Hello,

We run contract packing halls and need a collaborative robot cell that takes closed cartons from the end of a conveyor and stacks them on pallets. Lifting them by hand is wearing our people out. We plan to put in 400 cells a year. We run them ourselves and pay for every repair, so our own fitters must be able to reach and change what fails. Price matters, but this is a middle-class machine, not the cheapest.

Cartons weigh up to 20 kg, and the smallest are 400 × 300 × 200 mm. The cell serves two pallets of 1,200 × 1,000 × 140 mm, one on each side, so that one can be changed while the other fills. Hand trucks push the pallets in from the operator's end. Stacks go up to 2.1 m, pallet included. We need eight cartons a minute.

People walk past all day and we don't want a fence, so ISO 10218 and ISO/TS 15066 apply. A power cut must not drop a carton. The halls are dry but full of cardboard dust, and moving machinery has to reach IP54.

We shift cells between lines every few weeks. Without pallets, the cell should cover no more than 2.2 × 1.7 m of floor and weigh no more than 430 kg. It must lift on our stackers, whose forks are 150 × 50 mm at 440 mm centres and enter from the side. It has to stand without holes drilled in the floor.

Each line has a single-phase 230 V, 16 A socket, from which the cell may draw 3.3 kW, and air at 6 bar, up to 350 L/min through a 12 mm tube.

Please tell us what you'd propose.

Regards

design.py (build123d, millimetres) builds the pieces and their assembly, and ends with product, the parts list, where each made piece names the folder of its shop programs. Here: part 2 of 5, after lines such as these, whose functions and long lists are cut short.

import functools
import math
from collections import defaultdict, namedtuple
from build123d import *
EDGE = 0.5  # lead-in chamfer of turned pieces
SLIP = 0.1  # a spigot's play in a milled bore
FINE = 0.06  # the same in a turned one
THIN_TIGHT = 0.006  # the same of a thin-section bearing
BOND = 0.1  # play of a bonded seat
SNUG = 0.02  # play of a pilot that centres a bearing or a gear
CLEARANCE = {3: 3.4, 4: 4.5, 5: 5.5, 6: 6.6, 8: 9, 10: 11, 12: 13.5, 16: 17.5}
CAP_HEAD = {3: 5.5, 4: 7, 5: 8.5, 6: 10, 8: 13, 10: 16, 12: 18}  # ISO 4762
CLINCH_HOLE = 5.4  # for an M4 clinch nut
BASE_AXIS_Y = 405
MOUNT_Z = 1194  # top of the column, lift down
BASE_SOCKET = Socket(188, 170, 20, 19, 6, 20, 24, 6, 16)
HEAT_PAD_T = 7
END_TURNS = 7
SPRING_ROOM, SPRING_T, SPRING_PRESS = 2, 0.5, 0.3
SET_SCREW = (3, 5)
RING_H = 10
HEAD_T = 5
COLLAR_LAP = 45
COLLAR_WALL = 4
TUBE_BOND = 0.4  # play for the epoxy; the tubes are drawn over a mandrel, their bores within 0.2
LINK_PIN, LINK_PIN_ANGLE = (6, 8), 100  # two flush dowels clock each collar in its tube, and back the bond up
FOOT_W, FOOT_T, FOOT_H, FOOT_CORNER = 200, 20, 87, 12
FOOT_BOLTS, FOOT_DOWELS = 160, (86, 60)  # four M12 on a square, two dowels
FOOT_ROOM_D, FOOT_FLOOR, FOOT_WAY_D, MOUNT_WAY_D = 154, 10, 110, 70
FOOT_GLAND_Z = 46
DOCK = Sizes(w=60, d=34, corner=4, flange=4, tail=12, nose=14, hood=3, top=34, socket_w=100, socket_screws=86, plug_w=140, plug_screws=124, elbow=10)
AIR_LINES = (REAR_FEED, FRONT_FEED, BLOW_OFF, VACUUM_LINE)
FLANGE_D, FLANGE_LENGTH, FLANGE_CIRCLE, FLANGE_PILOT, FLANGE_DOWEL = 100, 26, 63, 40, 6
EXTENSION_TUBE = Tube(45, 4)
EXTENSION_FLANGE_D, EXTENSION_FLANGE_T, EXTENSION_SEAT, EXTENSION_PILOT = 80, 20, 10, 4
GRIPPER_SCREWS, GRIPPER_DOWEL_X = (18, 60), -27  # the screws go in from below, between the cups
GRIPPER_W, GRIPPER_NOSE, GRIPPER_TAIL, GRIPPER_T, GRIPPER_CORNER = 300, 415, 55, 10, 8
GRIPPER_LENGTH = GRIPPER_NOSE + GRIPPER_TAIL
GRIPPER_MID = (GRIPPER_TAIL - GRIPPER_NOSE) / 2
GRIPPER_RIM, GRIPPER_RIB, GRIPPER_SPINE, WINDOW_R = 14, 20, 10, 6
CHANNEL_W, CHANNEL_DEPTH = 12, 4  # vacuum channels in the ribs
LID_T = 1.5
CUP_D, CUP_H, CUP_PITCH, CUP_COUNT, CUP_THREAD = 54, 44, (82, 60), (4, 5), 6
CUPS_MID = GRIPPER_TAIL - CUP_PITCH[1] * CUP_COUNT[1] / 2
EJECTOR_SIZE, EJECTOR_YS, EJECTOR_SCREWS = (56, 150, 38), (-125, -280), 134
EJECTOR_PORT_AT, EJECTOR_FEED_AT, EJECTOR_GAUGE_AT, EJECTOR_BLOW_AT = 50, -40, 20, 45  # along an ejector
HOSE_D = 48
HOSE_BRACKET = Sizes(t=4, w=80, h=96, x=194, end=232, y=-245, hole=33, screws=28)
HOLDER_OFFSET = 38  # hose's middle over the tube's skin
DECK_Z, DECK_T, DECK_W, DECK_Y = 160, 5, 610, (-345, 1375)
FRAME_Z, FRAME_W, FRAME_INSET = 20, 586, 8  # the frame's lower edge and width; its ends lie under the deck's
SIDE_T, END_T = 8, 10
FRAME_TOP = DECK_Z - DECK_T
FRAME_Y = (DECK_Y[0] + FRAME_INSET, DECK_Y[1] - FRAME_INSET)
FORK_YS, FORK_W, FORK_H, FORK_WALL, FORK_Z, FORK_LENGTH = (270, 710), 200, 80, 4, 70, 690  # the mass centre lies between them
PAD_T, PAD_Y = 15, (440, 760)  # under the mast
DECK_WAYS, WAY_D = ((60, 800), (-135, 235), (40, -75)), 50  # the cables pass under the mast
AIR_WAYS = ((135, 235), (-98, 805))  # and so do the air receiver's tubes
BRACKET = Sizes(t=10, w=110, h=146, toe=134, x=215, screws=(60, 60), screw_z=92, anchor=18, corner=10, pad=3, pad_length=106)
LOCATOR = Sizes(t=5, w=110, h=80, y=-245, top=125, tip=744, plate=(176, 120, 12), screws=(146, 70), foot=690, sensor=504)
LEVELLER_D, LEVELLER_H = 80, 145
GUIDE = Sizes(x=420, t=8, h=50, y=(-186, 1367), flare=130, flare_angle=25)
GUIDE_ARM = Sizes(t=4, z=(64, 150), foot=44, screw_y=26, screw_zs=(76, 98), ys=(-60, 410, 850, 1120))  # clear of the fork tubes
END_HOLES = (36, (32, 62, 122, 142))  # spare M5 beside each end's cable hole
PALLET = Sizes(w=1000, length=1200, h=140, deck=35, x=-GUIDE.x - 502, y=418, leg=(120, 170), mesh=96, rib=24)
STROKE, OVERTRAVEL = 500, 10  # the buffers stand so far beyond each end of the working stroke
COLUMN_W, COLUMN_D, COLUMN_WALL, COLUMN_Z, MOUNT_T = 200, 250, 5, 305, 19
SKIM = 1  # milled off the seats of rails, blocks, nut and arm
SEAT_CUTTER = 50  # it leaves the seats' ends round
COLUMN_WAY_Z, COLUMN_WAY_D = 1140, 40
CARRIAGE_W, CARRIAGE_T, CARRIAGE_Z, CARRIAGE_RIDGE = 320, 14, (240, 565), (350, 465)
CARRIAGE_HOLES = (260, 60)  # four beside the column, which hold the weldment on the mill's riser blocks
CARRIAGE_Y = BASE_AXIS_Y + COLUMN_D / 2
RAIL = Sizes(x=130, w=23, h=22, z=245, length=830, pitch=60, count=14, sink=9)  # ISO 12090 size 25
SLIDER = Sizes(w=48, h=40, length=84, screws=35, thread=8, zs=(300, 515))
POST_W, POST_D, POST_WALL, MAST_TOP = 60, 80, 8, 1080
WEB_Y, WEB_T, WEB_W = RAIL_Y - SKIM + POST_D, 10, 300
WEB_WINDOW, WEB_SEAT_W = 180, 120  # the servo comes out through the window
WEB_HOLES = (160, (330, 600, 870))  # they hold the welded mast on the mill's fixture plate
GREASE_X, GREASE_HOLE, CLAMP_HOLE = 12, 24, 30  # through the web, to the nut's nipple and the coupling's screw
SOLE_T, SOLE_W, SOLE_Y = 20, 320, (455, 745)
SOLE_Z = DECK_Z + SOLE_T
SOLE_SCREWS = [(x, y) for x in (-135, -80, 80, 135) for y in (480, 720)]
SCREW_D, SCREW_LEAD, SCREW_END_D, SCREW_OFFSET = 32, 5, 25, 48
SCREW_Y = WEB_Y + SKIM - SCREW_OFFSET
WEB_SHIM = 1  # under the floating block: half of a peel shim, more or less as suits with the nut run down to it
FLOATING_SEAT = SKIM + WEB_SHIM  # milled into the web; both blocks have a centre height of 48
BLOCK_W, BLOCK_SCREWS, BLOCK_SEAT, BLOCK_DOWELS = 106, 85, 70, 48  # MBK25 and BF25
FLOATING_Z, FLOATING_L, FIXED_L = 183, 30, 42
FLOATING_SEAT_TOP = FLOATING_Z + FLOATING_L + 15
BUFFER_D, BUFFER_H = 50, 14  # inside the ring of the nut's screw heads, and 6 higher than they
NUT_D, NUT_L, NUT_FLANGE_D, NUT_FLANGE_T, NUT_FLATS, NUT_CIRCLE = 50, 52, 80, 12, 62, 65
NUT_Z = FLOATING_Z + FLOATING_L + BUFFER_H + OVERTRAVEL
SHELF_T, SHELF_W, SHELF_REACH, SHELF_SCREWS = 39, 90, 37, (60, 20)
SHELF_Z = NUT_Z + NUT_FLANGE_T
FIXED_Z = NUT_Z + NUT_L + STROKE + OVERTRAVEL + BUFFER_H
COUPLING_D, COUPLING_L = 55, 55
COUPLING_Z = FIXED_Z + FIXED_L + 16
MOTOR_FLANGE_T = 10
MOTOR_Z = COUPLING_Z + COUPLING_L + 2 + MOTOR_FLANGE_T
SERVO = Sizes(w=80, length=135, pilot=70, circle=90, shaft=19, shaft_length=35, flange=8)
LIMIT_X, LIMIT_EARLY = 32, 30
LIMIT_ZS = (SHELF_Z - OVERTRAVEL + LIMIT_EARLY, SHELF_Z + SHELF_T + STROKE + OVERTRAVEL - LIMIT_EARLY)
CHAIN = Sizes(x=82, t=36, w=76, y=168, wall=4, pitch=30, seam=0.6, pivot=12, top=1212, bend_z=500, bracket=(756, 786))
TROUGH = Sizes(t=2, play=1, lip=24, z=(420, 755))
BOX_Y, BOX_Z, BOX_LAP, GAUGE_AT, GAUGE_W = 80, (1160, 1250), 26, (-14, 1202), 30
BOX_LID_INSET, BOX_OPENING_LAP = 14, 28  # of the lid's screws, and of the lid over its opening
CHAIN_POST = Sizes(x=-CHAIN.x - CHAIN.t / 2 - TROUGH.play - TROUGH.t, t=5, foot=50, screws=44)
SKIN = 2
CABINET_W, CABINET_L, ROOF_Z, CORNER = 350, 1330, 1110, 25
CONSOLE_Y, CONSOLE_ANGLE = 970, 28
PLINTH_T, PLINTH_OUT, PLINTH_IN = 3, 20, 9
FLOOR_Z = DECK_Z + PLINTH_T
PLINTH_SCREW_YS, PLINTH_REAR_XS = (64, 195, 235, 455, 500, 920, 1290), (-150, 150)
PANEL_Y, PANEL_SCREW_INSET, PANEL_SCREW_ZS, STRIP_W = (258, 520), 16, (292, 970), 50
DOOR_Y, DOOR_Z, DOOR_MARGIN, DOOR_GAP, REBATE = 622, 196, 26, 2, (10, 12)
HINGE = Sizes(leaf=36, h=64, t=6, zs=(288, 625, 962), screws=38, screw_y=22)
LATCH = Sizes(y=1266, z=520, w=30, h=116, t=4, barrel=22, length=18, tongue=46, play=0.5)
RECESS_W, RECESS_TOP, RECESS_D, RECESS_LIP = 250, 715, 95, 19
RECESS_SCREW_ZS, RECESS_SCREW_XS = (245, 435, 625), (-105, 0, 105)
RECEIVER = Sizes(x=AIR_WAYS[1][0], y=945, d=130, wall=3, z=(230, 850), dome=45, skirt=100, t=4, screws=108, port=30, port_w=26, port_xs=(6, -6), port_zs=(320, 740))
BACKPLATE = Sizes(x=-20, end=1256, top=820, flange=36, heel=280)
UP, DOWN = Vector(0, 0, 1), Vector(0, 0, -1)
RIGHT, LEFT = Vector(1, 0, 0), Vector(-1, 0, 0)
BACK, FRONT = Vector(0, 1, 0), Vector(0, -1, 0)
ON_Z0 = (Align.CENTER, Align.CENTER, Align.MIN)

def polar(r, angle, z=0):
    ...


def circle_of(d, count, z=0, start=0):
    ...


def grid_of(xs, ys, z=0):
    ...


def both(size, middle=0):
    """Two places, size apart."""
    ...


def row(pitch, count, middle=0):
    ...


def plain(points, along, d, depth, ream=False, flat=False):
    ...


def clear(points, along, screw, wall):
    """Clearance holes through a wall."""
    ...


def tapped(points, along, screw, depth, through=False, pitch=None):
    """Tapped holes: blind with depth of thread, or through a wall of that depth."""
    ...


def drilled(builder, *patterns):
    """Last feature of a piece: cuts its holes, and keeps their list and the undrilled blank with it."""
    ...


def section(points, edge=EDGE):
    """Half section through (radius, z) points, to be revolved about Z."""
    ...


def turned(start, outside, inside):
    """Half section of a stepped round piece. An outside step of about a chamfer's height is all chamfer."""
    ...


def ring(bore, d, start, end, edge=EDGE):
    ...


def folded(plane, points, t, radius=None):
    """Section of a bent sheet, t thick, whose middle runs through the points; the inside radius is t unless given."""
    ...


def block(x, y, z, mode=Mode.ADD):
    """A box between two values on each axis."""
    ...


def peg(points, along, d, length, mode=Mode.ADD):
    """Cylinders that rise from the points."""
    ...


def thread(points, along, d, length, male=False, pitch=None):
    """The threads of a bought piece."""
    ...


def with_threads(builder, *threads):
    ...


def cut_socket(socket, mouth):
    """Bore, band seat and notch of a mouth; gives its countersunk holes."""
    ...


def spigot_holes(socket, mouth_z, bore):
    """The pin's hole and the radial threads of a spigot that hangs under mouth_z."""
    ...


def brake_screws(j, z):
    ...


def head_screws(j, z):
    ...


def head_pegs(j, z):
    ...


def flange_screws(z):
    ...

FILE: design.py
@functools.cache
def make_wave_generator(j):
    with BuildPart() as cam:
        revolve(ring(j.cam_seat, j.cup_d - 0.2, j.cam_at, j.cam_at + j.cam_w), Axis.Z)
    return cam.part


@functools.cache
def make_stator(j):
    end = j.stator_at + j.stator_length
    with BuildPart() as stator:
        revolve(turned(j.stator_at, [(j.stator_d - BOND, end - END_TURNS), (j.stator_d - 3, end)], [(j.rotor_d + 5, j.stator_at + END_TURNS), (j.rotor_d + 1.2, end - END_TURNS), (j.rotor_d + 5, end)]), Axis.Z)
    return stator.part


@functools.cache
def make_rotor(j):
    with BuildPart() as rotor:
        revolve(ring(j.rotor_seat, j.rotor_d, j.stator_at + END_TURNS, j.stator_at + j.stator_length - END_TURNS), Axis.Z)
    return rotor.part


@functools.cache
def make_wave_spring(bearing):
    """Three waves; it is drawn a little into the bearing that it presses."""
    radii, rise = (bearing.d / 2 - 0.15 * (bearing.d - bearing.bore), bearing.d / 2 - 0.4), (SPRING_ROOM + SPRING_PRESS - SPRING_T) / 2
    edges = [Edge.make_spline([polar(r, angle, rise * (1 + math.cos(math.radians(3 * angle))) - SPRING_PRESS) for angle in range(0, 360, 10)], periodic=True) for r in radii]
    with BuildPart() as spring:
        extrude(Face.make_surface_from_curves(*edges), SPRING_T, dir=UP)
    return spring.part


@functools.cache
def make_cable_sleeve(bore):
    """Its rim lies on z = 0."""
    with BuildPart() as sleeve:
        revolve(turned(-1.5, [(bore + 6, 0), (bore + 0.4, 8)], [(bore - 2, 8)]), Axis.Z)
    return sleeve.part


@functools.cache
def make_brake_magnet(j):
    start, hub = j.plate_back, j.brake_seat + 9
    with BuildPart() as magnet:
        revolve(turned(start, [(j.brake_d, start + j.brake_length)], [(hub, start + 3), (0.72 * j.brake_d + 1, start + 7), (hub, start + j.brake_length)]), Axis.Z)
        peg(brake_screws(j, start), UP, CLEARANCE[j.small_screw], j.brake_length, Mode.SUBTRACT)
        peg(brake_screws(j, j.brake_seats), UP, CAP_HEAD[j.small_screw] + 0.5, j.brake_length, Mode.SUBTRACT)
    return magnet.part


@functools.cache
def make_brake_disc(j):
    start, hub = j.plate_back, j.brake_seat + 8
    with BuildPart() as disc:
        revolve(turned(start + 1, [(hub, start + 3.15), (0.72 * j.brake_d, start + 6.85), (hub, start + 15)], [(j.brake_seat, start + 15)]), Axis.Z)
    return disc.part


def set_screw_tips(j):
    """Where the set screws of the two code rings bear: on the rotor shaft, and on the output tube."""
    return Vector(-(j.code_seat - FINE / 2) / 2, 0, j.code_at + RING_H / 4), Vector(-(j.tube_bearing.bore + THIN_TIGHT) / 2, 0, j.code_at + RING_H + 2.75)


@functools.cache
def make_motor_code_ring(j):
    tip = set_screw_tips(j)[0]
    mouth, wall = Vector(-j.code_d / 2, 0, tip.Z), j.code_d / 2 + tip.X
    with BuildPart() as code:
        revolve(turned(j.code_at, [(j.code_d, j.code_at + RING_H)], [(j.code_seat, j.code_at + RING_H / 2), (j.code_d - 12, j.code_at + RING_H)]), Axis.Z)
        peg([mouth], RIGHT, SET_SCREW[0], wall + 1, Mode.SUBTRACT)
    return with_threads(code, thread([mouth], RIGHT, SET_SCREW[0], wall))


@functools.cache
def make_output_code_ring(j):
    """Its hub reaches through the read head, up to the bearing's inner ring."""
    tip, bore = set_screw_tips(j)[1], j.tube_bearing.bore
    mouth, wall = Vector(-j.hub_d / 2, 0, tip.Z), j.hub_d / 2 + tip.X
    with BuildPart() as code:
        revolve(turned(j.code_at + RING_H / 2 + 1, [(j.code_d - 14, j.code_at + RING_H), (j.hub_d, j.carrier_at - 0.5), (bore + 2, j.carrier_at)], [(bore + THIN_TIGHT + SNUG, j.carrier_at)]), Axis.Z)
        peg([mouth], RIGHT, SET_SCREW[0], wall + 1, Mode.SUBTRACT)
    return with_threads(code, thread([mouth], RIGHT, SET_SCREW[0], wall))


@functools.cache
def make_read_head(j):
    """Two pegs centre it on the carrier."""
    with BuildPart() as head:
        revolve(ring(j.hub_d + 2, j.code_d + 9, -HEAD_T, 0), Axis.Z)
        peg(head_pegs(j, 0), UP, 3 - SNUG, 3)
        peg(head_screws(j, 0), DOWN, 3, HEAD_T, Mode.SUBTRACT)
    return with_threads(head, thread(head_screws(j, 0), DOWN, 3, HEAD_T))


@functools.cache
def make_heat_pad(board):
    """Drawn free; it lies under the bridge, and the board squeezes it."""
    with BuildPart() as pad:
        block(both(board.heat_pad[0], -board.plugs["motor"][0]), both(board.heat_pad[1]), (0, HEAT_PAD_T))
    return pad.part


# ---------------------------------------------------------------- foot, collars and tubes
def foot_mouth():
    return Plane.XY.offset(FOOT_H)


def foot_bolts(z):
    return grid_of(both(FOOT_BOLTS), both(FOOT_BOLTS), z)


def foot_dowels(z):
    return [Vector(way * FOOT_DOWELS[0], way * FOOT_DOWELS[1], z) for way in (-1, 1)]


def dock_screws(apart, z):
    return grid_of(both(apart), [0], z)


@functools.cache
def make_arm_foot():
    with BuildPart() as foot:
        with BuildSketch():
            RectangleRounded(FOOT_W, FOOT_W, FOOT_CORNER)
        extrude(amount=FOOT_T)
        Cylinder(BASE_SOCKET.d / 2, FOOT_H, align=ON_Z0)
        peg([(0, 0, FOOT_FLOOR)], UP, FOOT_ROOM_D, FOOT_H, Mode.SUBTRACT)
        peg([(0, 0, 0)], UP, FOOT_WAY_D, FOOT_H, Mode.SUBTRACT)
        radial = cut_socket(BASE_SOCKET, foot_mouth())
        gland = tapped([(0, BASE_SOCKET.d / 2, FOOT_GLAND_Z)], FRONT, 25, (BASE_SOCKET.d - FOOT_ROOM_D) / 2 + 2, through=True, pitch=1.5)
        return drilled(foot, clear(foot_bolts(0), UP, 12, FOOT_T), plain(foot_dowels(0), UP, 8, FOOT_T + 2, ream=True), radial, gland,
                       tapped(dock_screws(DOCK.plug_screws, 0), UP, 4, FOOT_FLOOR, through=True))


@functools.cache
def make_arm_socket():
    """Its flange lies on z = 0."""
    c = DOCK
    with BuildPart() as socket:
        with BuildSketch(Plane.XY.offset(-c.tail)):
            RectangleRounded(c.w, c.d, c.corner)
        extrude(amount=c.tail + c.nose)
        chamfer(socket.edges().group_by(Axis.Z)[-1], 1.5)
        with BuildSketch():
            RectangleRounded(c.socket_w, c.d, c.corner)
            holes_at(dock_screws(c.socket_screws, 0), CLEARANCE[4])
        extrude(amount=c.flange)
    return socket.part


@functools.cache
def make_arm_plug():
    """Drawn as mated. The leads leave its top, and the air tubes its elbows, to the rear."""
    c, mouth = DOCK, Plane.XY.offset(DOCK.flange + 0.5)
    with BuildPart() as plug:
        with BuildSketch(mouth):
            RectangleRounded(c.w + 2 * c.hood, c.d + 2 * c.hood, c.corner + c.hood)
        extrude(amount=c.top - mouth.origin.Z)
        with BuildSketch(Plane.XY.offset(FOOT_FLOOR)):
            RectangleRounded(c.plug_w, c.d + 2 * c.hood, c.corner)
            holes_at(dock_screws(c.plug_screws, 0), CLEARANCE[4])
        extrude(amount=c.flange)
        with BuildSketch(mouth):
            RectangleRounded(c.w + 0.4, c.d + 0.4, c.corner)
        extrude(amount=c.nose - mouth.origin.Z, mode=Mode.SUBTRACT)
        for line in AIR_LINES:
            peg([(line.dock, 0, c.top)], UP, line.d + 5, FOOT_GLAND_Z + line.d - c.top)
            peg([(line.dock, 0, FOOT_GLAND_Z)], BACK, line.d + 4, c.elbow)
    return plug.part


def link_pins(d, z):
    """Places on a tube's or a collar's skin, and the way that each faces."""
    return [(polar(d / 2, angle, z), polar(1, angle)) for angle in both(2 * LINK_PIN_ANGLE)]


def link_pin_holes(d, wall, *levels):
    return [plain([p], -facing, LINK_PIN[0], wall + 2, ream=True)[0] for z in levels for p, facing in link_pins(d, z)]


@functools.cache
def make_collar(collar):
    """Its spigot hangs under z = 0 in the branch; the tube is bonded over its upper end."""
    socket, tube = collar.socket, collar.tube
    seat, lap = collar.flange_t + collar.cone, (tube.d - 2 * tube.wall - TUBE_BOND) / 2
    spigot, bore = (socket.bore - FINE) / 2, min(socket.bore / 2 - 2 * socket.screw, lap - COLLAR_WALL)
    mouth = socket.bore / 2 - 2 * socket.screw
    outside = [(spigot, -socket.depth + 1), (spigot, 0), (collar.flange_d / 2, 0), (collar.flange_d / 2, collar.flange_t), (collar.cone_d / 2, collar.flange_t), (tube.d / 2, seat), (lap, seat), (lap, seat + COLLAR_LAP)]
    if mouth > bore:
        inside = [(bore, seat + COLLAR_LAP), (bore, seat - 4), (mouth, 0), (mouth, -socket.depth + 1)]
    else:
        inside = [(lap - COLLAR_WALL, seat + COLLAR_LAP), (lap - COLLAR_WALL, seat + 4), (mouth, 0), (mouth, -socket.depth + 1)]
    with BuildPart() as fitting:
        revolve(section(outside + inside), Axis.Z)
        return drilled(fitting, spigot_holes(socket, 0, 2 * mouth), link_pin_holes(2 * lap, COLLAR_WALL, seat + COLLAR_LAP / 2))


@functools.cache
def make_tube(tube, length):
    with BuildPart() as link:
        revolve(ring(tube.d - 2 * tube.wall, tube.d, 0, length, 0), Axis.Z)
    return link.part


@functools.cache
def make_link_tube(tube, length):
    """The pin holes of both ends are drilled in one jig, which sets the two joints' axes parallel."""
    with BuildPart() as link:
        add(make_tube(tube, length))
        return drilled(link, link_pin_holes(tube.d, tube.wall, COLLAR_LAP / 2, length - COLLAR_LAP / 2))


# ---------------------------------------------------------------- tool
def extension_section():
    """Of the flange at each end of the extension; its face is at z = 0."""
    t = EXTENSION_FLANGE_T
    return turned(-EXTENSION_PILOT, [(FLANGE_PILOT - SLIP, 0), (EXTENSION_FLANGE_D, t)], [(FLANGE_PILOT - 6, t - EXTENSION_SEAT), (EXTENSION_TUBE.d + 0.3, t)])


def gripper_screws(z):
    return grid_of(both(GRIPPER_SCREWS[0]), both(GRIPPER_SCREWS[1]), z)


@functools.cache
def make_extension_flange():
    t = EXTENSION_FLANGE_T
    with BuildPart() as flange:
        revolve(extension_section(), Axis.Z)
        return drilled(flange, clear(flange_screws(t), DOWN, 6, t), plain([(FLANGE_CIRCLE / 2, 0, 0)], UP, FLANGE_DOWEL + 0.1, 9))


@functools.cache
def make_extension_foot():
    """The upper flange's screws and their driver pass through its four large holes."""
    t = EXTENSION_FLANGE_T
    with BuildPart() as foot:
        revolve(extension_section(), Axis.Z)
        return drilled(foot, plain(flange_screws(0), UP, CAP_HEAD[6] + 1, t + 0.5), tapped(gripper_screws(0), UP, 6, t, through=True), plain([(GRIPPER_DOWEL_X, 0, 0)], UP, FLANGE_DOWEL + 0.1, 7))


def cup_rows():
    return row(CUP_PITCH[0], CUP_COUNT[0]), row(CUP_PITCH[1], CUP_COUNT[1], CUPS_MID)


def cup_places(z):
    return grid_of(*cup_rows(), z)


def lid_screws(z):
    x, y = GRIPPER_W - GRIPPER_RIM, GRIPPER_LENGTH - GRIPPER_RIM
    return grid_of(both(x), row((y - 10) / 4, 5, GRIPPER_MID), z) + grid_of(both(x / 2.5), both(y, GRIPPER_MID), z)


def ejector_screws(z):
    return [Vector(0, y, z) for middle in EJECTOR_YS for y in both(EJECTOR_SCREWS, middle)]


def ejector_ports():
    return [y + EJECTOR_PORT_AT for y in EJECTOR_YS]


def bracket_screws(x):
    """In the plate's edge."""
    return grid_of([x], row(HOSE_BRACKET.screws, 3, HOSE_BRACKET.y), -GRIPPER_T / 2)


def gripper_channels():
    """The ends of each channel: one over each row of cups, and one across under each ejector's port."""
    (xs, ys), ports = cup_rows(), ejector_ports()
    return [((x, ys[-1]), (x, ports[-1])) for x in xs] + [((xs[0], y), (xs[-1], y)) for y in ports]


def gripper_windows():
    """(xs, ys) of the windows on one side of the spine; the pad under the extension stays solid."""
    half, (inner, outer), (rear, front) = GRIPPER_RIB / 2, cup_rows()[0][2:], ejector_ports()
    near, far = (GRIPPER_SPINE / 2, inner - half), (inner + half, outer - half)
    return [(far, (rear + half, GRIPPER_TAIL - GRIPPER_RIM)), (near, (front + half, rear - half)), (far, (front + half, rear - half)),
            ((GRIPPER_SPINE / 2, GRIPPER_W / 2 - GRIPPER_RIM), (GRIPPER_RIM - GRIPPER_NOSE, front - half))]


def gripper_outline():
    with BuildSketch(mode=Mode.PRIVATE) as outline:
        panel(both(GRIPPER_W), (-GRIPPER_NOSE, GRIPPER_TAIL), GRIPPER_CORNER)
        for xs, ys in gripper_windows():
            for side in (-1, 1):
                panel([side * x for x in xs], ys, WINDOW_R, Mode.SUBTRACT)
    return outline.sketch


@functools.cache
def make_gripper_plate():
    """Its top is at z = 0, and the tool's axis at the origin."""
    with BuildPart() as plate:
        extrude(gripper_outline(), -GRIPPER_T)
        with BuildSketch():
            for start, end in gripper_channels():
                SlotCenterPoint((Vector(start) + Vector(end)) / 2, end, CHANNEL_W)
        extrude(amount=-CHANNEL_DEPTH, mode=Mode.SUBTRACT)
        peg([(0, 0, 0)], DOWN, FLANGE_PILOT, EXTENSION_PILOT, Mode.SUBTRACT)
        return drilled(plate, tapped(cup_places(-GRIPPER_T), UP, CUP_THREAD, GRIPPER_T - CHANNEL_DEPTH, through=True), tapped(lid_screws(0) + ejector_screws(0), DOWN, 4, GRIPPER_T, through=True),
                       clear(gripper_screws(0), DOWN, 6, GRIPPER_T), plain([(GRIPPER_DOWEL_X, 0, 0)], DOWN, FLANGE_DOWEL, GRIPPER_T + 2, ream=True), tapped(bracket_screws(GRIPPER_W / 2), LEFT, 5, 10))


@functools.cache
def make_gripper_lid():
    with BuildPart() as lid:
        with BuildSketch():
            panel(both(GRIPPER_W), (-GRIPPER_NOSE, GRIPPER_TAIL), GRIPPER_CORNER)
            Circle(FLANGE_PILOT / 2 + 0.5, mode=Mode.SUBTRACT)
        extrude(amount=LID_T)
        peg([(0, y, 0) for y in ejector_ports()], UP, CHANNEL_W, LID_T, Mode.SUBTRACT)
        peg(lid_screws(0) + ejector_screws(0), UP, CLEARANCE[4], LID_T, Mode.SUBTRACT)
        peg(gripper_screws(0) + [Vector(GRIPPER_DOWEL_X, 0, 0)], UP, CLEARANCE[6], LID_T, Mode.SUBTRACT)
    return lid.part


@functools.cache
def make_hose_bracket():
    b, x = HOSE_BRACKET, (GRIPPER_W + HOSE_BRACKET.t) / 2
    with BuildPart() as bracket:
        extrude(folded(Plane.XZ.offset(-b.y), [(x, -GRIPPER_T - b.t), (x, b.h - b.t / 2), (b.end, b.h - b.t / 2)], b.t, 5), b.w / 2, both=True)
        peg(bracket_screws(GRIPPER_W / 2), RIGHT, CLEARANCE[5], b.t, Mode.SUBTRACT)
        peg([(b.x, b.y, b.h)], DOWN, b.hole, b.t, Mode.SUBTRACT)
    return bracket.part


@functools.cache
def make_suction_cup():
    """Bellows cup on a stem with a check valve."""
    r, fold, stem = CUP_D / 2, (CUP_H - 8) / 5, CUP_THREAD
    bellows = [(r - 10 * (k % 2 == 0), -8 - fold * k) for k in range(6)]
    with BuildPart() as cup:
        revolve(section([(stem / 4, stem), (stem / 2, stem), (stem / 2, 0), (7, 0), (7, -6), *bellows, *[(x - 2.5, z) for x, z in bellows[::-1]], (stem / 4, -8)], 0), Axis.Z)
    return with_threads(cup, thread([(0, 0, 0)], UP, stem, stem, male=True))


@functools.cache
def make_ejector():
    w, length, h = EJECTOR_SIZE
    with BuildPart() as ejector:
        block(both(w), both(length), (0, 7))
        with BuildSketch(Plane.XZ):
            with Locations((0, h / 2)):
                RectangleRounded(w, h, 5)
        extrude(amount=EJECTOR_SCREWS / 2 - 7, both=True)
        peg([(0, EJECTOR_PORT_AT, 0)], UP, CHANNEL_W, h / 2, Mode.SUBTRACT)
        peg([(w / 2, EJECTOR_FEED_AT, h / 2)], RIGHT, 16, 12)
        peg([(w / 2, EJECTOR_GAUGE_AT, h / 2)], RIGHT, 9, 12)
        peg([(w / 2, EJECTOR_BLOW_AT, h / 2)], RIGHT, 12, 12)
        peg(grid_of([0], both(EJECTOR_SCREWS)), UP, CLEARANCE[4], 7, Mode.SUBTRACT)
    return ejector.part


# ---------------------------------------------------------------- hose fittings
@functools.cache
def make_band_clamp(tube):
    """Steel band with its T-bolt at the side."""
    r = tube.d / 2
    with BuildPart() as band:
        revolve(ring(tube.d, tube.d + 2.4, -11, 11, 0), Axis.Z)
        peg(grid_of(both(22), [r + 5.5], -11), UP, 11, 22)
        peg([(-20, r + 6, 0)], RIGHT, 6, 52)
        peg([(17, r + 7, 0)], RIGHT, 10, 8)
    return band.part


@functools.cache
def make_hose_holder(tube):
    r = tube.d / 2
    with BuildPart() as holder:
        with BuildSketch():
            with Locations((r + HOLDER_OFFSET, 0)):
                RectangleRounded(HOSE_D + 18, HOSE_D + 18, 24)
            with Locations((r + 8, 0)):
                Rectangle(24, 36)
            with Locations((r + HOLDER_OFFSET, 0)):
                Circle(HOSE_D / 2 + 1.5, mode=Mode.SUBTRACT)
            Circle(r + 1.2, mode=Mode.SUBTRACT)
        extrude(amount=13, both=True)
    return holder.part


@functools.cache
def make_hose_fitting(thread_d, thread_length):
    """Conduit fitting: it bears on z = 0, and the hose enters from above."""
    with BuildPart() as fitting:
        revolve(turned(-thread_length, [(thread_d, 0), (thread_d + 12, 8), (HOSE_D + 10, 40)], [(thread_d - 5, 12), (HOSE_D + 1, 40)]), Axis.Z)
    return with_threads(fitting, thread([(0, 0, 0)], DOWN, thread_d, thread_length, male=True, pitch=1.5))


@functools.cache
def make_flange_nut(flange_d, flange_t):
    """M5."""
    with BuildPart() as nut:
        with BuildSketch():
            RegularPolygon(4, 6, major_radius=False)
        extrude(amount=4.7)
        peg([(0, 0, 0)], UP, flange_d, flange_t)
        peg([(0, 0, 0)], UP, 5, 4.7, Mode.SUBTRACT)
    return with_threads(nut, thread([(0, 0, 0)], UP, 5, 4.7))


@functools.cache
def make_lock_nut(d, across, height, pitch):
    with BuildPart() as nut:
        with BuildSketch():
            RegularPolygon(across / 2, 6, major_radius=False)
            Circle(d / 2, mode=Mode.SUBTRACT)
        extrude(amount=height)
    return with_threads(nut, thread([(0, 0, 0)], UP, d, height, pitch=pitch))


# ---------------------------------------------------------------- base
def upright(y):
    """A sketch plane across the cabinet: u is x, v is z, and it faces the front."""
    return Plane.XZ.offset(-y)


def lengthwise(x):
    """A sketch plane along the cabinet: u is y, v is z, and it faces +x."""
    return Plane.YZ.offset(x)


def panel(u, v, corner=0, mode=Mode.ADD):
    """A rectangle between two values on each axis of a sketch."""
    with Locations((sum(u) / 2, sum(v) / 2)):
        if corner:
            return RectangleRounded(abs(u[1] - u[0]), abs(v[1] - v[0]), corner, mode=mode)
        return Rectangle(abs(u[1] - u[0]), abs(v[1] - v[0]), mode=mode)


def holes_at(points, d):
    with Locations(*points):
        return Circle(d / 2, mode=Mode.SUBTRACT)


def plinth_rows(z):
    """The plinth's screws: left, right, front and rear."""
    edge = PLINTH_OUT / 2 + 1
    return [grid_of([x], PLINTH_SCREW_YS, z) for x in both(CABINET_W + 2 * edge)] + [grid_of(RECESS_SCREW_XS, [-edge], z), grid_of(PLINTH_REAR_XS, [CABINET_L + edge], z)]


def plinth_screws(z):
    return sum(plinth_rows(z), [])


def sole_screws(z):
    return [Vector(x, y, z) for x, y in SOLE_SCREWS]


def chain_post_screws(z):
    return grid_of([CHAIN_POST.x + CHAIN_POST.foot - 20], both(CHAIN_POST.screws, CHAIN.y), z)


def backplate_screws(z):
    return grid_of([BACKPLATE.x + BACKPLATE.flange - 14], (SOLE_Y[1] + 60, BACKPLATE.end - 30), z)


def receiver_screws(z):
    r = RECEIVER
    return grid_of(both(r.screws, r.x), both(r.screws, r.y), z)


@functools.cache
def make_deck():
    with BuildPart() as deck:
        with BuildSketch(Plane.XY.offset(FRAME_TOP)):
            panel(both(DECK_W), DECK_Y, 10)
            holes_at(DECK_WAYS + AIR_WAYS, WAY_D)
            holes_at(SOLE_SCREWS, CLEARANCE[12])
        extrude(amount=DECK_T)
        return drilled(deck, tapped(plinth_screws(DECK_Z), DOWN, 5, DECK_T, through=True), tapped(chain_post_screws(DECK_Z) + backplate_screws(DECK_Z) + receiver_screws(DECK_Z), DOWN, 6, DECK_T, through=True))

def locator_screws(x):
    return [Vector(x, y, z) for y in both(LOCATOR.screws[0], LOCATOR.y) for z in both(LOCATOR.screws[1], (FRAME_Z + FRAME_TOP) / 2)]


def guide_screws(x):
    return [Vector(x, y, z) for y in GUIDE_ARM.ys for z in GUIDE_ARM.screw_zs]


@functools.cache
def make_frame_side():
    with BuildPart() as side:
        with BuildSketch(lengthwise(-SIDE_T / 2)):
            panel((FRAME_Y[0], FRAME_Y[1]), (FRAME_Z, FRAME_TOP))
            for y in FORK_YS:
                panel(both(FORK_W + 0.6, y), both(FORK_H + 0.6, FORK_Z - 0.3), 2 * FORK_WALL, Mode.SUBTRACT)
        extrude(amount=SIDE_T)
        return drilled(side, tapped(locator_screws(SIDE_T / 2) + guide_screws(SIDE_T / 2), LEFT, 8, SIDE_T, through=True))


def bracket_holes(x, y):
    return [Vector(u, y, z) for u in both(BRACKET.screws[0], x) for z in both(BRACKET.screws[1], BRACKET.screw_z)]


@functools.cache
def make_frame_end():
    with BuildPart() as end:
        with BuildSketch(upright(END_T / 2)):
            panel(both(FRAME_W - 2 * SIDE_T), (FRAME_Z, FRAME_TOP))
            holes_at([(0, BRACKET.screw_z)], 30)
        extrude(amount=END_T)
        return drilled(end, tapped([p for x in both(2 * BRACKET.x) for p in bracket_holes(x, -END_T / 2)], BACK, 10, END_T, through=True),
                       tapped([Vector(x, -END_T / 2, z) for x in both(END_HOLES[0]) for z in END_HOLES[1]], BACK, 5, END_T, through=True))


def box_section(w, h, wall):
    with BuildSketch(mode=Mode.PRIVATE) as tube:
        RectangleRounded(w, h, 2 * wall)
        RectangleRounded(w - 2 * wall, h - 2 * wall, wall, mode=Mode.SUBTRACT)
    return tube.sketch


@functools.cache
def make_fork_tube():
    with BuildPart() as tube:
        extrude(Plane.YZ * box_section(FORK_W, FORK_H, FORK_WALL), FORK_LENGTH / 2, both=True)
    return tube.part


@functools.cache
def make_mast_pad():
    with BuildPart() as pad:
        with BuildSketch(Plane.XY.offset(FRAME_TOP)):
            panel(both(FRAME_W - 2 * SIDE_T), PAD_Y)
        extrude(amount=-PAD_T)
        # shallow holes give room to the ends of the plinth's screws
        return drilled(pad, tapped(sole_screws(FRAME_TOP), DOWN, 12, PAD_T, through=True), plain([p for p in plinth_screws(FRAME_TOP) if PAD_Y[0] < p.Y < PAD_Y[1]], DOWN, 6, 4))


@functools.cache
def make_foot_bracket():
    """Its back lies on y = 0, and its toe points to -y."""
    b = BRACKET
    with BuildPart() as bracket:
        extrude(folded(Plane.YZ, [(-b.t / 2, b.h), (-b.t / 2, b.pad + b.t / 2), (-b.toe, b.pad + b.t / 2)], b.t, 13), b.w / 2, both=True)
        fillet(bracket.edges().filter_by(Axis.Y).group_by(Axis.Z)[-1], b.corner)
        peg(bracket_holes(0, 0), FRONT, CLEARANCE[10], b.t, Mode.SUBTRACT)
        with BuildSketch(Plane((0, 40 - b.toe, b.pad))):
            SlotOverall(2 * b.anchor, b.anchor, rotation=90)
        extrude(amount=b.t, mode=Mode.SUBTRACT)
    return bracket.part


@functools.cache
def make_foot_pad():
    """Rubber under a bracket's toe, so that the cell stays put without anchors"""
    b = BRACKET
    with BuildPart() as pad:
        with BuildSketch():
            panel(both(b.w - 4), (2 - b.toe, 2 + b.pad_length - b.toe), 4)
            holes_at([(0, 40 - b.toe)], 2 * b.anchor + 2)
        extrude(amount=b.pad)
    return pad.part


@functools.cache
def make_guide_rail():
    """Its working face is x = 0; the rear end turns in, to catch a pallet that comes askew."""
    g = GUIDE
    knee = Vector(-g.t / 2, g.y[1] - g.flare)
    with BuildPart() as rail:
        extrude(folded(Plane.XY, [(knee.X, g.y[0]), knee, knee + polar(g.flare, 90 + g.flare_angle)], g.t, 10), g.h / 2, both=True)
    return rail.part


@functools.cache
def make_guide_arm():
    """Its foot lies on x = 0 with its screws on y = 0; the rail is welded on its end."""
    a = GUIDE_ARM
    with BuildPart() as arm:
        extrude(folded(Plane.XY.offset(a.z[0]), [(a.t / 2, a.foot - a.screw_y), (a.t / 2, -a.screw_y), (GUIDE.x - GUIDE.t - FRAME_W / 2, -a.screw_y)], a.t), a.z[1] - a.z[0])
        peg([(0, 0, z) for z in a.screw_zs], RIGHT, CLEARANCE[8], a.t, Mode.SUBTRACT)
    return arm.part


@functools.cache
def make_locator_plate():
    w, h, t = LOCATOR.plate
    with BuildPart() as plate:
        with BuildSketch(lengthwise(-t / 2)):
            panel(both(w, LOCATOR.y), both(h, (FRAME_Z + FRAME_TOP) / 2), 5)
            holes_at([(p.Y, p.Z) for p in locator_screws(0)], CLEARANCE[8])
        extrude(amount=t)
    return plate.part


@functools.cache
def make_locator():
    """A channel that the pallet is pushed against; it runs along x from the frame's side. Its sensor looks out through a hole at the pallet's corner leg."""
    c = LOCATOR
    start, w = FRAME_W / 2 + c.plate[2], c.w - c.t
    with BuildPart() as channel:
        extrude(folded(lengthwise(start), [(-w / 2, c.top - c.h), (-w / 2, c.top - c.t / 2), (w / 2, c.top - c.t / 2), (w / 2, c.top - c.h)], c.t), c.tip - start)
        peg([(c.foot, 0, c.top)], DOWN, CLEARANCE[16], c.t, Mode.SUBTRACT)
        peg([(c.sensor, -c.w / 2, c.top - c.h / 2 - 8)], BACK, 18.5, c.w, Mode.SUBTRACT)
    return channel.part


@functools.cache
def make_leveller():
    with BuildPart() as foot:
        revolve(section([(0, 0), (LEVELLER_D / 2, 0), (LEVELLER_D / 2, 8), (14, 20), (14, 28), (8, 28), (8, LEVELLER_H), (0, LEVELLER_H)]), Axis.Z)
    return with_threads(foot, thread([(0, 0, 28)], UP, 16, LEVELLER_H - 28, male=True))


@functools.cache
def make_pallet():
    """Nine-legged plastic pallet with a lattice deck."""
    p = PALLET
    legs = [(x, y) for x in row((p.w - p.leg[0]) / 2 - 22, 3) for y in row((p.length - p.leg[1]) / 2 - 22, 3)]
    diamond = p.mesh / math.sqrt(2) - p.rib
    mesh = [(u * p.mesh / 2, v * p.mesh / 2) for u in range(-12, 13) for v in range(-14, 15) if (u + v) % 2 == 0]
    mesh = [(x, y) for x, y in mesh if 40 < abs(x) < p.w / 2 - 55 and 40 < abs(y) < p.length / 2 - 55 and all(abs(x - a) > p.leg[0] / 2 + 35 or abs(y - b) > p.leg[1] / 2 + 35 for a, b in legs)]
    with BuildPart() as pallet:
        with BuildSketch(Plane.XY.offset(p.h)):
            RectangleRounded(p.w, p.length, 25)
            with Locations(*mesh):
                Rectangle(diamond, diamond, rotation=45, mode=Mode.SUBTRACT)
        extrude(amount=-p.deck)
        for inset, mode in ((0, Mode.ADD), (5, Mode.SUBTRACT)):
            with BuildSketch(Plane.XY.offset(p.h)):
                with Locations(*legs):
                    RectangleRounded(p.leg[0] - 2 * inset, p.leg[1] - 2 * inset, 35 - inset)
            extrude(amount=inset - p.h, taper=7, mode=mode)
    return pallet.part


# ---------------------------------------------------------------- lift
def rail_screws(x, y):
    return [Vector(x, y, z) for z in row(RAIL.pitch, RAIL.count, RAIL.z + RAIL.length / 2)]


def slider_screws(y):
    return [Vector(u, y, v) for x in both(2 * RAIL.x) for z in SLIDER.zs for u in both(SLIDER.screws, x) for v in both(SLIDER.screws, z)]


def block_screws(y):
    return [Vector(x, y, z) for x in both(BLOCK_SCREWS) for z in (FLOATING_Z + FLOATING_L / 2, *both(22, FIXED_Z + FIXED_L / 2))]


def block_dowels(y):
    return [Vector(x, y, FIXED_Z + FIXED_L / 2) for x in both(BLOCK_DOWELS)]


def shelf_screws(y):
    return [Vector(x, y, z) for x in both(SHELF_SCREWS[0]) for z in both(SHELF_SCREWS[1], SHELF_Z + SHELF_T / 2)]


def nut_screws(z):
    return [Vector(0, SCREW_Y, z) + polar(NUT_CIRCLE / 2, angle) for angle in (-30, 30, 150, 210)]


def servo_screws(z):
    return [Vector(0, SCREW_Y, z) + p for p in circle_of(SERVO.circle, 4, 0, 45)]


def backplate_web_screws(y):
    return [Vector(BACKPLATE.x + BACKPLATE.flange - 14, y, z) for z in (400, 680)]


@functools.cache
def make_mast_sole():
    with BuildPart() as sole:
        with BuildSketch(Plane.XY.offset(DECK_Z)):
            panel(both(SOLE_W), SOLE_Y, 10)
        extrude(amount=SOLE_T)
        return drilled(sole, clear(sole_screws(SOLE_Z), DOWN, 12, SOLE_T), plain(grid_of(both(2 * RAIL.x), [WEB_Y - POST_D / 2], SOLE_Z), DOWN, 10, SOLE_T + 1))


@functools.cache
def make_mast_post():
    """The rail's seat is y = 0; it runs out above the sole, which the mill's spindle must clear."""
    with BuildPart() as post:
        extrude(Pos(0, POST_D / 2 - SKIM, SOLE_Z) * box_section(POST_W, POST_D, POST_WALL), MAST_TOP - SOLE_Z)
        with BuildSketch(upright(0)):
            panel(both(SEAT_CUTTER), (RAIL.z, MAST_TOP))
            with Locations((0, RAIL.z)):
                Circle(SEAT_CUTTER / 2)
        extrude(amount=SKIM, mode=Mode.SUBTRACT)
        return drilled(post, tapped(rail_screws(0, 0), BACK, 6, POST_WALL, through=True))


def web_hold_down():
    return [Vector(x, WEB_Y, z) for x in both(WEB_HOLES[0]) for z in WEB_HOLES[1]]


def mast_web_blank():
    with BuildPart() as blank:
        with BuildSketch(upright(WEB_Y + WEB_T)):
            panel(both(WEB_W), (SOLE_Z, MAST_TOP))
            panel(both(WEB_WINDOW), (MOTOR_Z + 4, MAST_TOP + 20), 10, Mode.SUBTRACT)
            holes_at([(GREASE_X, NUT_Z + NUT_FLANGE_T / 2)], GREASE_HOLE)
            holes_at([(0, COUPLING_Z + COUPLING_L - 11)], CLAMP_HOLE)
        extrude(amount=WEB_T)
    return blank.part


@functools.cache
def make_mast_web():
    """The fixed bearing's seat is milled in one clamping with the rails' seats, and its dowel holes are set out from those. The floating one's is milled before the sole is welded on."""
    seat, blocks = WEB_Y + SKIM, block_screws(WEB_Y)
    with BuildPart() as web:
        add(mast_web_blank())
        with BuildSketch(upright(seat)):
            panel(both(WEB_SEAT_W), (FIXED_Z - SEAT_CUTTER / 2, MAST_TOP), SEAT_CUTTER / 2)
        extrude(amount=SKIM, mode=Mode.SUBTRACT)
        with BuildSketch(upright(WEB_Y + FLOATING_SEAT)):
            panel(both(WEB_SEAT_W), (SOLE_Z - SEAT_CUTTER, FLOATING_SEAT_TOP), SEAT_CUTTER / 2)
        extrude(amount=FLOATING_SEAT, mode=Mode.SUBTRACT)
        return drilled(web, tapped([p + BACK * FLOATING_SEAT for p in blocks if p.Z < FIXED_Z], BACK, 10, WEB_T - FLOATING_SEAT, through=True),
                       tapped([p + BACK * SKIM for p in blocks if p.Z > FIXED_Z], BACK, 10, WEB_T - SKIM, through=True),
                       plain(block_dowels(seat), BACK, 8, WEB_T + 1, ream=True), tapped([(LIMIT_X, WEB_Y, z) for z in LIMIT_ZS], BACK, 12, WEB_T, through=True, pitch=1),
                       tapped(backplate_web_screws(WEB_Y), BACK, 6, WEB_T, through=True), clear(web_hold_down(), BACK, 6, WEB_T))


def box_screws(side):
    return [Vector(side * COLUMN_W / 2, BASE_AXIS_Y - COLUMN_D / 2 + BOX_LAP - 8, z) for z in (BOX_Z[0] + 8, MOUNT_Z - MOUNT_T / 2)]


@functools.cache
def make_column():
    with BuildPart() as column:
        extrude(Pos(0, BASE_AXIS_Y, COLUMN_Z) * box_section(COLUMN_W, COLUMN_D, COLUMN_WALL), MOUNT_Z - MOUNT_T - COLUMN_Z)
        way_in = plain([(0, BASE_AXIS_Y - COLUMN_D / 2, COLUMN_WAY_Z)], BACK, COLUMN_WAY_D, COLUMN_WALL + 2, flat=True)
        return drilled(column, way_in, *[tapped(box_screws(side)[:1], LEFT * side, 4, COLUMN_WALL, through=True) for side in (-1, 1)])


def arm_mount_blank():
    with BuildPart() as blank:
        with BuildSketch(Plane((0, BASE_AXIS_Y, MOUNT_Z + SKIM))):
            RectangleRounded(COLUMN_W, COLUMN_D, 2 * COLUMN_WALL)
            Circle(MOUNT_WAY_D / 2, mode=Mode.SUBTRACT)
        extrude(amount=-MOUNT_T - SKIM)
    return blank.part


@functools.cache
def make_arm_mount():
    with BuildPart() as mount:
        add(arm_mount_blank())
        split(bisect_by=Plane.XY.offset(MOUNT_Z), keep=Keep.BOTTOM)
        middle = Vector(0, BASE_AXIS_Y, MOUNT_Z)
        return drilled(mount, tapped([middle + p for p in foot_bolts(0)], DOWN, 12, MOUNT_T, through=True), plain([middle + p for p in foot_dowels(0)], DOWN, 8, 12, ream=True),
                       tapped([middle + p for p in dock_screws(DOCK.socket_screws, 0)], DOWN, 4, 9), *[tapped(box_screws(side)[1:], LEFT * side, 4, 9) for side in (-1, 1)])


def carriage_blank():
    with BuildPart() as blank:
        with BuildSketch(upright(CARRIAGE_Y)):
            panel(both(CARRIAGE_W), CARRIAGE_Z, 6)
        extrude(amount=-CARRIAGE_T - SKIM)
    return blank.part


@functools.cache
def make_carriage_plate():
    """One plane is milled above and below a ridge: the seats of the four blocks and of the nut shelf."""
    seat = CARRIAGE_Y + CARRIAGE_T
    with BuildPart() as plate:
        add(carriage_blank())
        for band in zip(CARRIAGE_Z, CARRIAGE_RIDGE):
            block(both(CARRIAGE_W), (seat, seat + SKIM), band, Mode.SUBTRACT)
        hold_down = [Vector(x, CARRIAGE_Y, z) for x in both(CARRIAGE_HOLES[0]) for z in both(CARRIAGE_HOLES[1], sum(CARRIAGE_RIDGE) / 2)]
        return drilled(plate, clear(slider_screws(CARRIAGE_Y) + hold_down, BACK, 6, CARRIAGE_T + SKIM), clear(shelf_screws(CARRIAGE_Y), BACK, 8, CARRIAGE_T + SKIM))


@functools.cache
def make_nut_shelf():
    """Rests on the ball nut's flange, and is screwed to the carriage from the front, under the column."""
    seat = CARRIAGE_Y + CARRIAGE_T
    with BuildPart() as shelf:
        block(both(SHELF_W), (seat, SCREW_Y + SHELF_REACH), (SHELF_Z, SHELF_Z + SHELF_T))
        revolve(Pos(0, SCREW_Y, SHELF_Z) * section([(0, -1), (NUT_D / 2 + EDGE + 1, -1), ((NUT_D + FINE) / 2, EDGE), ((NUT_D + FINE) / 2, SHELF_T), (0, SHELF_T)], 0), Axis((0, SCREW_Y, 0), UP), mode=Mode.SUBTRACT)
        return drilled(shelf, tapped(nut_screws(SHELF_Z), UP, 8, 16), tapped(shelf_screws(seat), BACK, 8, 19))


@functools.cache
def make_rail():
    """Its seat is y = 0."""
    w, h = RAIL.w / 2, RAIL.h
    side = [(w, 0), (w, -6), (w - 3, -9), (w - 3, -13), (w, -16), (w, 2 - h), (w - 2, -h)]
    with BuildPart() as rail:
        with BuildSketch(Plane.XY.offset(RAIL.z)):
            Polygon(*[(-x, y) for x, y in side], *side[::-1], align=None)
        extrude(amount=RAIL.length)
        peg(rail_screws(0, 0), FRONT, 7, h, Mode.SUBTRACT)
        peg(rail_screws(0, -h), BACK, 11, RAIL.sink, Mode.SUBTRACT)
    return rail.part


@functools.cache
def make_slider():
    w, h, play = RAIL.w / 2 + 0.05, RAIL.h, 0.05
    side = [(w, 0), (w, -6), (w - 3, -9), (w - 3, -13), (w, -16), (w, -h - play)]
    holes = [Vector(x, -SLIDER.h, z) for x in both(SLIDER.screws) for z in both(SLIDER.screws)]
    with BuildPart() as slider:
        with BuildSketch():
            panel(both(SLIDER.w), (-SLIDER.h, -5.5))
            Polygon(*[(-x, y) for x, y in side], *side[::-1], align=None, mode=Mode.SUBTRACT)
        extrude(amount=SLIDER.length / 2, both=True)
        peg(holes, BACK, 6, SLIDER.thread, Mode.SUBTRACT)
    return with_threads(slider, thread(holes, BACK, 6, SLIDER.thread))


@functools.cache
def make_ball_screw():
    with BuildPart() as spindle:
        revolve(turned(FLOATING_Z + 2, [(SCREW_END_D, FLOATING_Z + FLOATING_L), (SCREW_D, FIXED_Z), (SCREW_END_D, COUPLING_Z), (20, COUPLING_Z + 26)], [(0, COUPLING_Z + 26)]), Axis.Z)
    return with_threads(spindle, thread([(0, 0, FIXED_Z + FIXED_L)], UP, SCREW_END_D, 16, male=True, pitch=1.5))


@functools.cache
def make_ball_nut():
    """Its flange is at the bottom, with the grease nipple on the rear flat."""
    top = NUT_Z + NUT_L
    with BuildPart() as nut:
        revolve(turned(NUT_Z, [(NUT_FLANGE_D, SHELF_Z), (NUT_D, top)], [(SCREW_D + 0.1, top)]), Axis.Z)
        block(both(NUT_FLANGE_D), both(NUT_FLATS), (NUT_Z, top), Mode.INTERSECT)
        peg([p - Vector(0, SCREW_Y, 0) for p in nut_screws(NUT_Z)], UP, CLEARANCE[8], NUT_FLANGE_T, Mode.SUBTRACT)
        peg([(GREASE_X, NUT_FLATS / 2, NUT_Z + NUT_FLANGE_T / 2)], BACK, 6.5, 10)
    return nut.part


@functools.cache
def make_bearing_block(length):
    """Ball screw support, with its bearings' outer rings; the screw's axis is Z. The fixed one is also the servo's bracket, bored in line with its bearings."""
    fixed, top = length > FLOATING_L, MOTOR_Z - FIXED_Z
    holes = [Vector(x, SCREW_OFFSET, z) for x in both(BLOCK_SCREWS) for z in (both(22, length / 2) if fixed else [length / 2])]
    servo = circle_of(SERVO.circle, 4, top, 45) * fixed
    with BuildPart() as housing:
        block(both(BLOCK_W), (SCREW_OFFSET - BLOCK_SEAT, SCREW_OFFSET), (0, length))
        block(both(64), (-32, 0), (0, length))
        if fixed:
            block(both(BLOCK_W), (0, SCREW_OFFSET), (length, top))
            block(both(BLOCK_W - 16), (0, SCREW_OFFSET - 10), (length, top), Mode.SUBTRACT)
            block(both(BLOCK_W), (-SERVO.w / 2 - 2, SCREW_OFFSET), (top - MOTOR_FLANGE_T, top))
            peg([(0, 0, top)], DOWN, SERVO.pilot + SNUG, MOTOR_FLANGE_T, Mode.SUBTRACT)
            peg(servo, DOWN, 6, MOTOR_FLANGE_T, Mode.SUBTRACT)
            peg([(0, SCREW_OFFSET, COUPLING_Z + COUPLING_L - 11 - FIXED_Z)], FRONT, CLAMP_HOLE - 6, 10, Mode.SUBTRACT)
            peg([p + DOWN * FIXED_Z for p in block_dowels(SCREW_OFFSET)], FRONT, 8 + SNUG, 9, Mode.SUBTRACT)
        revolve(turned(0, [(35.1, 5), (40.1, length - 5), (35.1, length)], [(0, length)]), Axis.Z, mode=Mode.SUBTRACT)
        peg(holes, FRONT, CLEARANCE[10], BLOCK_SEAT, Mode.SUBTRACT)
    return with_threads(housing, thread(servo, DOWN, 6, MOTOR_FLANGE_T))


@functools.cache
def make_block_shim():
    with BuildPart() as shim:
        with BuildSketch(upright(WEB_Y + FLOATING_SEAT)):
            panel(both(BLOCK_W), (FLOATING_Z, FLOATING_Z + FLOATING_L))
            holes_at([(x, FLOATING_Z + FLOATING_L / 2) for x in both(BLOCK_SCREWS)], CLEARANCE[10])
        extrude(amount=WEB_SHIM)
    return shim.part


@functools.cache
def make_bearing_sleeve(length):
    with BuildPart() as sleeve:
        revolve(turned(0, [(34, 5.55), (39, length - 5.55), (34, length)], [(SCREW_END_D, length)]), Axis.Z)
    return sleeve.part


@functools.cache
def make_buffer():
    with BuildPart() as buffer:
        revolve(ring(SCREW_D + 3, BUFFER_D, 0, BUFFER_H), Axis.Z)
    return buffer.part


@functools.cache
def make_coupling():
    with BuildPart() as coupling:
        revolve(turned(0, [(COUPLING_D, 22), (COUPLING_D - 3, COUPLING_L - 22), (COUPLING_D, COUPLING_L)], [(20, COUPLING_L / 2), (SERVO.shaft, COUPLING_L)]), Axis.Z)
    return coupling.part


@functools.cache
def make_servo():
    """It stands on z = 0 with its shaft down."""
    s = SERVO
    holes = circle_of(s.circle, 4, 0, 45)
    with BuildPart() as servo:
        with BuildSketch():
            RectangleRounded(s.w, s.w, 6)
        extrude(amount=s.length)
        peg([(0, 0, 0)], DOWN, s.pilot, 3)
        with Locations(*[Pos(p * 1.07 + UP * s.flange) for p in holes]):
            Box(17, 17, s.length, align=ON_Z0, mode=Mode.SUBTRACT)
        peg(holes, UP, CLEARANCE[6], s.flange, Mode.SUBTRACT)
        revolve(turned(-3, [(s.shaft + 0.1, 10), (36.1, 110)], [(0, 110)]), Axis.Z, mode=Mode.SUBTRACT)
    return servo.part


@functools.cache
def make_servo_shaft():
    with BuildPart() as shaft:
        revolve(turned(-SERVO.shaft_length, [(SERVO.shaft, 10.55), (35, 109.45)], [(0, 109.45)]), Axis.Z)
    return shaft.part


@functools.cache
def make_limit_switch():
    reach = WEB_Y + WEB_T - SCREW_Y - SHELF_REACH - 2
    with BuildPart() as switch:
        peg([(0, 0, 30)], DOWN, 12, 30 + reach)
        with BuildSketch():
            RegularPolygon(8.5, 6, major_radius=False)
        extrude(amount=4)
    return with_threads(switch, thread([(0, 0, 0)], DOWN, 12, reach, male=True, pitch=1))


def chain_section():
    with BuildSketch(mode=Mode.PRIVATE) as link:
        Rectangle(CHAIN.t, CHAIN.w)
        Rectangle(CHAIN.t - 2 * CHAIN.wall, CHAIN.w - 4 * CHAIN.wall, mode=Mode.SUBTRACT)
    return link.sketch


def chain_screws(side):
    """At the chain's moving end (1), and at its fixed one (-1)."""
    x, top = (CHAIN.x + CHAIN.t / 2, CHAIN.top) if side > 0 else (CHAIN_POST.x, CHAIN.bracket[1])
    return [Vector(x, y, top - 10) for y in both(CHAIN.w - 2 * CHAIN.wall, CHAIN.y)]


@functools.cache
def make_chain_fixed_run():
    """The end bracket on the post."""
    c = CHAIN
    with BuildPart() as bracket:
        extrude(Pos(-c.x, c.y, c.bracket[0]) * chain_section(), c.bracket[1] - c.bracket[0])
        block((CHAIN_POST.x, -c.x - c.t / 2), both(c.w, c.y), c.bracket)
        peg(chain_screws(-1), RIGHT, 5, 14, Mode.SUBTRACT)
    return with_threads(bracket, thread(chain_screws(-1), RIGHT, 5, 14))


@functools.cache
def make_chain_bend():
    """The links that lie in the bend, which rolls up its trough by half of the lift's travel."""
    with BuildPart() as links:
        revolve(Pos(-CHAIN.x, CHAIN.y, CHAIN.bend_z) * chain_section(), Axis((0, CHAIN.y, CHAIN.bend_z), FRONT), 180)
    return links.part


@functools.cache
def make_chain_moving_run():
    """The links that never reach the bend, with the end bracket in the chain box. Their lids overlap on both faces, so that no finger finds a hold where they pass the roof."""
    c, bottom = CHAIN, CHAIN.bend_z + OVERTRAVEL / 2 + 1
    seams = [c.top - c.pitch * (k + 1) for k in range(int((c.top - bottom) / c.pitch) - 1)]
    with BuildPart() as links:
        extrude(Pos(c.x, c.y, bottom) * chain_section(), c.top - bottom)
        with BuildSketch(*[Plane((c.x, c.y, z)) for z in seams]):
            Rectangle(c.t, c.w)
            Rectangle(c.t - 2 * c.seam, c.w - 2 * c.seam, mode=Mode.SUBTRACT)
        extrude(amount=c.seam, both=True, mode=Mode.SUBTRACT)
        for y, inward in zip(both(c.w, c.y), (BACK, FRONT)):
            peg([(c.x, y, z - c.pitch / 2) for z in seams], inward, c.pivot, c.seam, Mode.SUBTRACT)
        peg(chain_screws(1), LEFT, 5, 12, Mode.SUBTRACT)
    return with_threads(links, thread(chain_screws(1), LEFT, 5, 12))


@functools.cache
def make_chain_trough():
    """Keeps the hanging chain from swinging; it is open to the front between its lips."""
    g = TROUGH
    x, (front, back) = CHAIN.x + (CHAIN.t + g.t) / 2 + g.play, both(CHAIN.w + 2 * g.play + g.t, CHAIN.y)
    half = [(x, back), (x, front), (x - g.lip, front)]
    with BuildPart() as trough:
        extrude(folded(Plane.XY.offset(g.z[0]), [(-u, v) for u, v in half[::-1]] + half, g.t), g.z[1] - g.z[0])
    return trough.part


@functools.cache
def make_chain_post():
    t, x = CHAIN_POST.t, CHAIN_POST.x
    with BuildPart() as post:
        extrude(folded(upright(CHAIN.y), [(x + CHAIN_POST.foot, DECK_Z + t / 2), (x - t / 2, DECK_Z + t / 2), (x - t / 2, CHAIN.bracket[1])], t), CHAIN.w / 2 + 6, both=True)
        peg(chain_post_screws(DECK_Z), UP, CLEARANCE[6], t, Mode.SUBTRACT)
        peg(chain_screws(-1), LEFT, CLEARANCE[5], t, Mode.SUBTRACT)
    return post.part


def box_lid_outline(inset):
    """(xs, ys) of the chain box's top, so far inside its edges."""
    return both(COLUMN_W - 2 * inset), (BOX_Y + SKIN + inset, BASE_AXIS_Y - COLUMN_D / 2 - inset)


def box_lid_screws(z):
    return grid_of(*box_lid_outline(BOX_LID_INSET), z)


@functools.cache
def make_chain_box():
    """The black box ahead of the arm's foot: it carries the cable chain and the vacuum switch."""
    x, bottom, top, back = (COLUMN_W + SKIN) / 2, BOX_Z[0], BOX_Z[1] - SKIN, BASE_AXIS_Y - COLUMN_D / 2
    with BuildPart() as box:
        extrude(folded(upright(BOX_Y + 2 * SKIN), [(-x, bottom), (-x, top - SKIN / 2), (x, top - SKIN / 2), (x, bottom)], SKIN), BOX_Y + 2 * SKIN - back - BOX_LAP)
        block(both(2 * x + SKIN), (back + 2 * SKIN, back + BOX_LAP), (MOUNT_Z, top), Mode.SUBTRACT)
        extrude(folded(Plane.YZ, [(BOX_Y + SKIN / 2, bottom), (BOX_Y + SKIN / 2, top - SKIN / 2), (back, top - SKIN / 2)], SKIN), x - 1.5 * SKIN - 0.5, both=True)
        block(both(GAUGE_W + 0.6, GAUGE_AT[0]), (BOX_Y, BOX_Y + SKIN), both(GAUGE_W + 0.6, GAUGE_AT[1]), Mode.SUBTRACT)
        with BuildSketch(Plane.XY.offset(top)):
            panel(*box_lid_outline(BOX_OPENING_LAP), 8)
        extrude(amount=-SKIN, mode=Mode.SUBTRACT)
        peg(chain_screws(1), RIGHT, CLEARANCE[5], SKIN, Mode.SUBTRACT)
        for side in (-1, 1):
            peg(box_screws(side), RIGHT * side, CLEARANCE[4], SKIN, Mode.SUBTRACT)
        return drilled(box, clinch_holes(box_lid_screws(top), DOWN))


@functools.cache
def make_chain_box_lid():
    with BuildPart() as lid:
        with BuildSketch(Plane.XY.offset(BOX_Z[1])):
            panel(*box_lid_outline(0), 3)
            holes_at(box_lid_screws(0), CLEARANCE[4])
        extrude(amount=-SKIN)
    return lid.part


# ---------------------------------------------------------------- cabinet
SLOPE = math.radians(CONSOLE_ANGLE)
CONSOLE = Plane((0, CONSOLE_Y, ROOF_Z), x_dir=RIGHT, z_dir=(0, math.sin(SLOPE), math.cos(SLOPE)))  # its y runs down the slope
REAR_WALL = Plane((0, CABINET_L, 0), x_dir=RIGHT, z_dir=BACK)  # its y runs down
INSIDE = CABINET_W / 2 - SKIN


def console_line(inset):
    """(y, z) of the console's upper and lower edge, so far inside the cabinet's skin."""
    low = ROOF_Z - (CABINET_L - CONSOLE_Y) * math.tan(SLOPE)
    return [(CONSOLE_Y - inset * math.tan(SLOPE / 2), ROOF_Z - inset), (CABINET_L - inset, low - inset * math.tan(math.pi / 4 - SLOPE / 2))]


def door_outline(grow):
    """The door's opening, grown all round."""
    upper, lower = console_line(DOOR_MARGIN - grow)
    with BuildSketch(mode=Mode.PRIVATE) as outline:
        Polygon((DOOR_Y - grow, DOOR_Z - grow), (lower[0], DOOR_Z - grow), lower, upper, (DOOR_Y - grow, upper[1]), align=None)
        fillet(outline.vertices(), 3)
    return outline.sketch


def clinch_holes(points, along):
    return plain(points, along, CLINCH_HOLE, SKIN + 0.5)


def hinge_screws(side, x):
    """On the cabinet (-1) or on the door (1)."""
    return [Vector(x, DOOR_Y + DOOR_GAP / 2 + side * HINGE.screw_y, z) for middle in HINGE.zs for z in both(HINGE.screws, middle)]


@functools.cache
def make_plinth():
    with BuildPart() as plinth:
        with BuildSketch(Plane.XY.offset(DECK_Z)) as outline:
            panel(both(CABINET_W + 2 * PLINTH_OUT), (-PLINTH_OUT, CABINET_L + PLINTH_OUT))
            chamfer(outline.vertices().group_by(Axis.Y)[0], CORNER + 10)
            panel(both(CABINET_W - 2 * PLINTH_IN), (RECESS_D + 2 * PLINTH_IN, CABINET_L - 2 * PLINTH_IN), 5, Mode.SUBTRACT)
            holes_at([(p.X, p.Y) for p in plinth_screws(0)], CLEARANCE[5])
        extrude(amount=PLINTH_T)
    return plinth.part


def recess_screws(y):
    x = RECESS_W / 2 + RECESS_LIP / 2 + 1
    return [Vector(u, y, z) for u in (-x, x) for z in RECESS_SCREW_ZS], [Vector(u, y, RECESS_TOP + 12) for u in RECESS_SCREW_XS]


@functools.cache
def make_hood():
    x, y, corner = CABINET_W / 2 - SKIN / 2, SKIN / 2, CORNER - 0.3 * SKIN
    half = [(x - corner, y), (x, y + corner), (x, PANEL_Y[0] - 0.5)]
    with BuildPart() as hood:
        extrude(folded(Plane.XY.offset(FLOOR_Z), [(-u, v) for u, v in half[::-1]] + half, SKIN), ROOF_Z - SKIN - FLOOR_Z)
        block(both(RECESS_W), (0, SKIN), (FLOOR_Z, RECESS_TOP), Mode.SUBTRACT)
        peg(sum(recess_screws(0), []), BACK, CLEARANCE[4], SKIN, Mode.SUBTRACT)
    return hood.part


@functools.cache
def make_cabinet_side():
    upper, lower = console_line(SKIN)
    with BuildPart() as side:
        with BuildSketch(lengthwise(-SKIN / 2)) as outline:
            Polygon((PANEL_Y[1] + 0.5, FLOOR_Z), (lower[0], FLOOR_Z), lower, upper, (PANEL_Y[1] + 0.5, upper[1]), align=None)
            fillet([v for v in outline.vertices() if v.X > DOOR_Y and v.Y > DOOR_Z], SKIN)
            add(door_outline(0), mode=Mode.SUBTRACT)
        extrude(amount=SKIN)
        return drilled(side, clinch_holes(hinge_screws(-1, SKIN / 2), LEFT))


@functools.cache
def make_door_rebate():
    """Welded behind the opening: the door shuts on it"""
    with BuildPart() as rebate:
        with BuildSketch(lengthwise(-SKIN / 2)):
            add(door_outline(REBATE[1]))
            add(door_outline(-REBATE[0]), mode=Mode.SUBTRACT)
        extrude(amount=SKIN)
    return rebate.part


@functools.cache
def make_door():
    with BuildPart() as door:
        with BuildSketch(lengthwise(-SKIN / 2)):
            add(door_outline(-DOOR_GAP))
            holes_at([(LATCH.y, LATCH.z)], LATCH.barrel + 0.4)
        extrude(amount=SKIN)
        return drilled(door, clinch_holes(hinge_screws(1, SKIN / 2), LEFT))
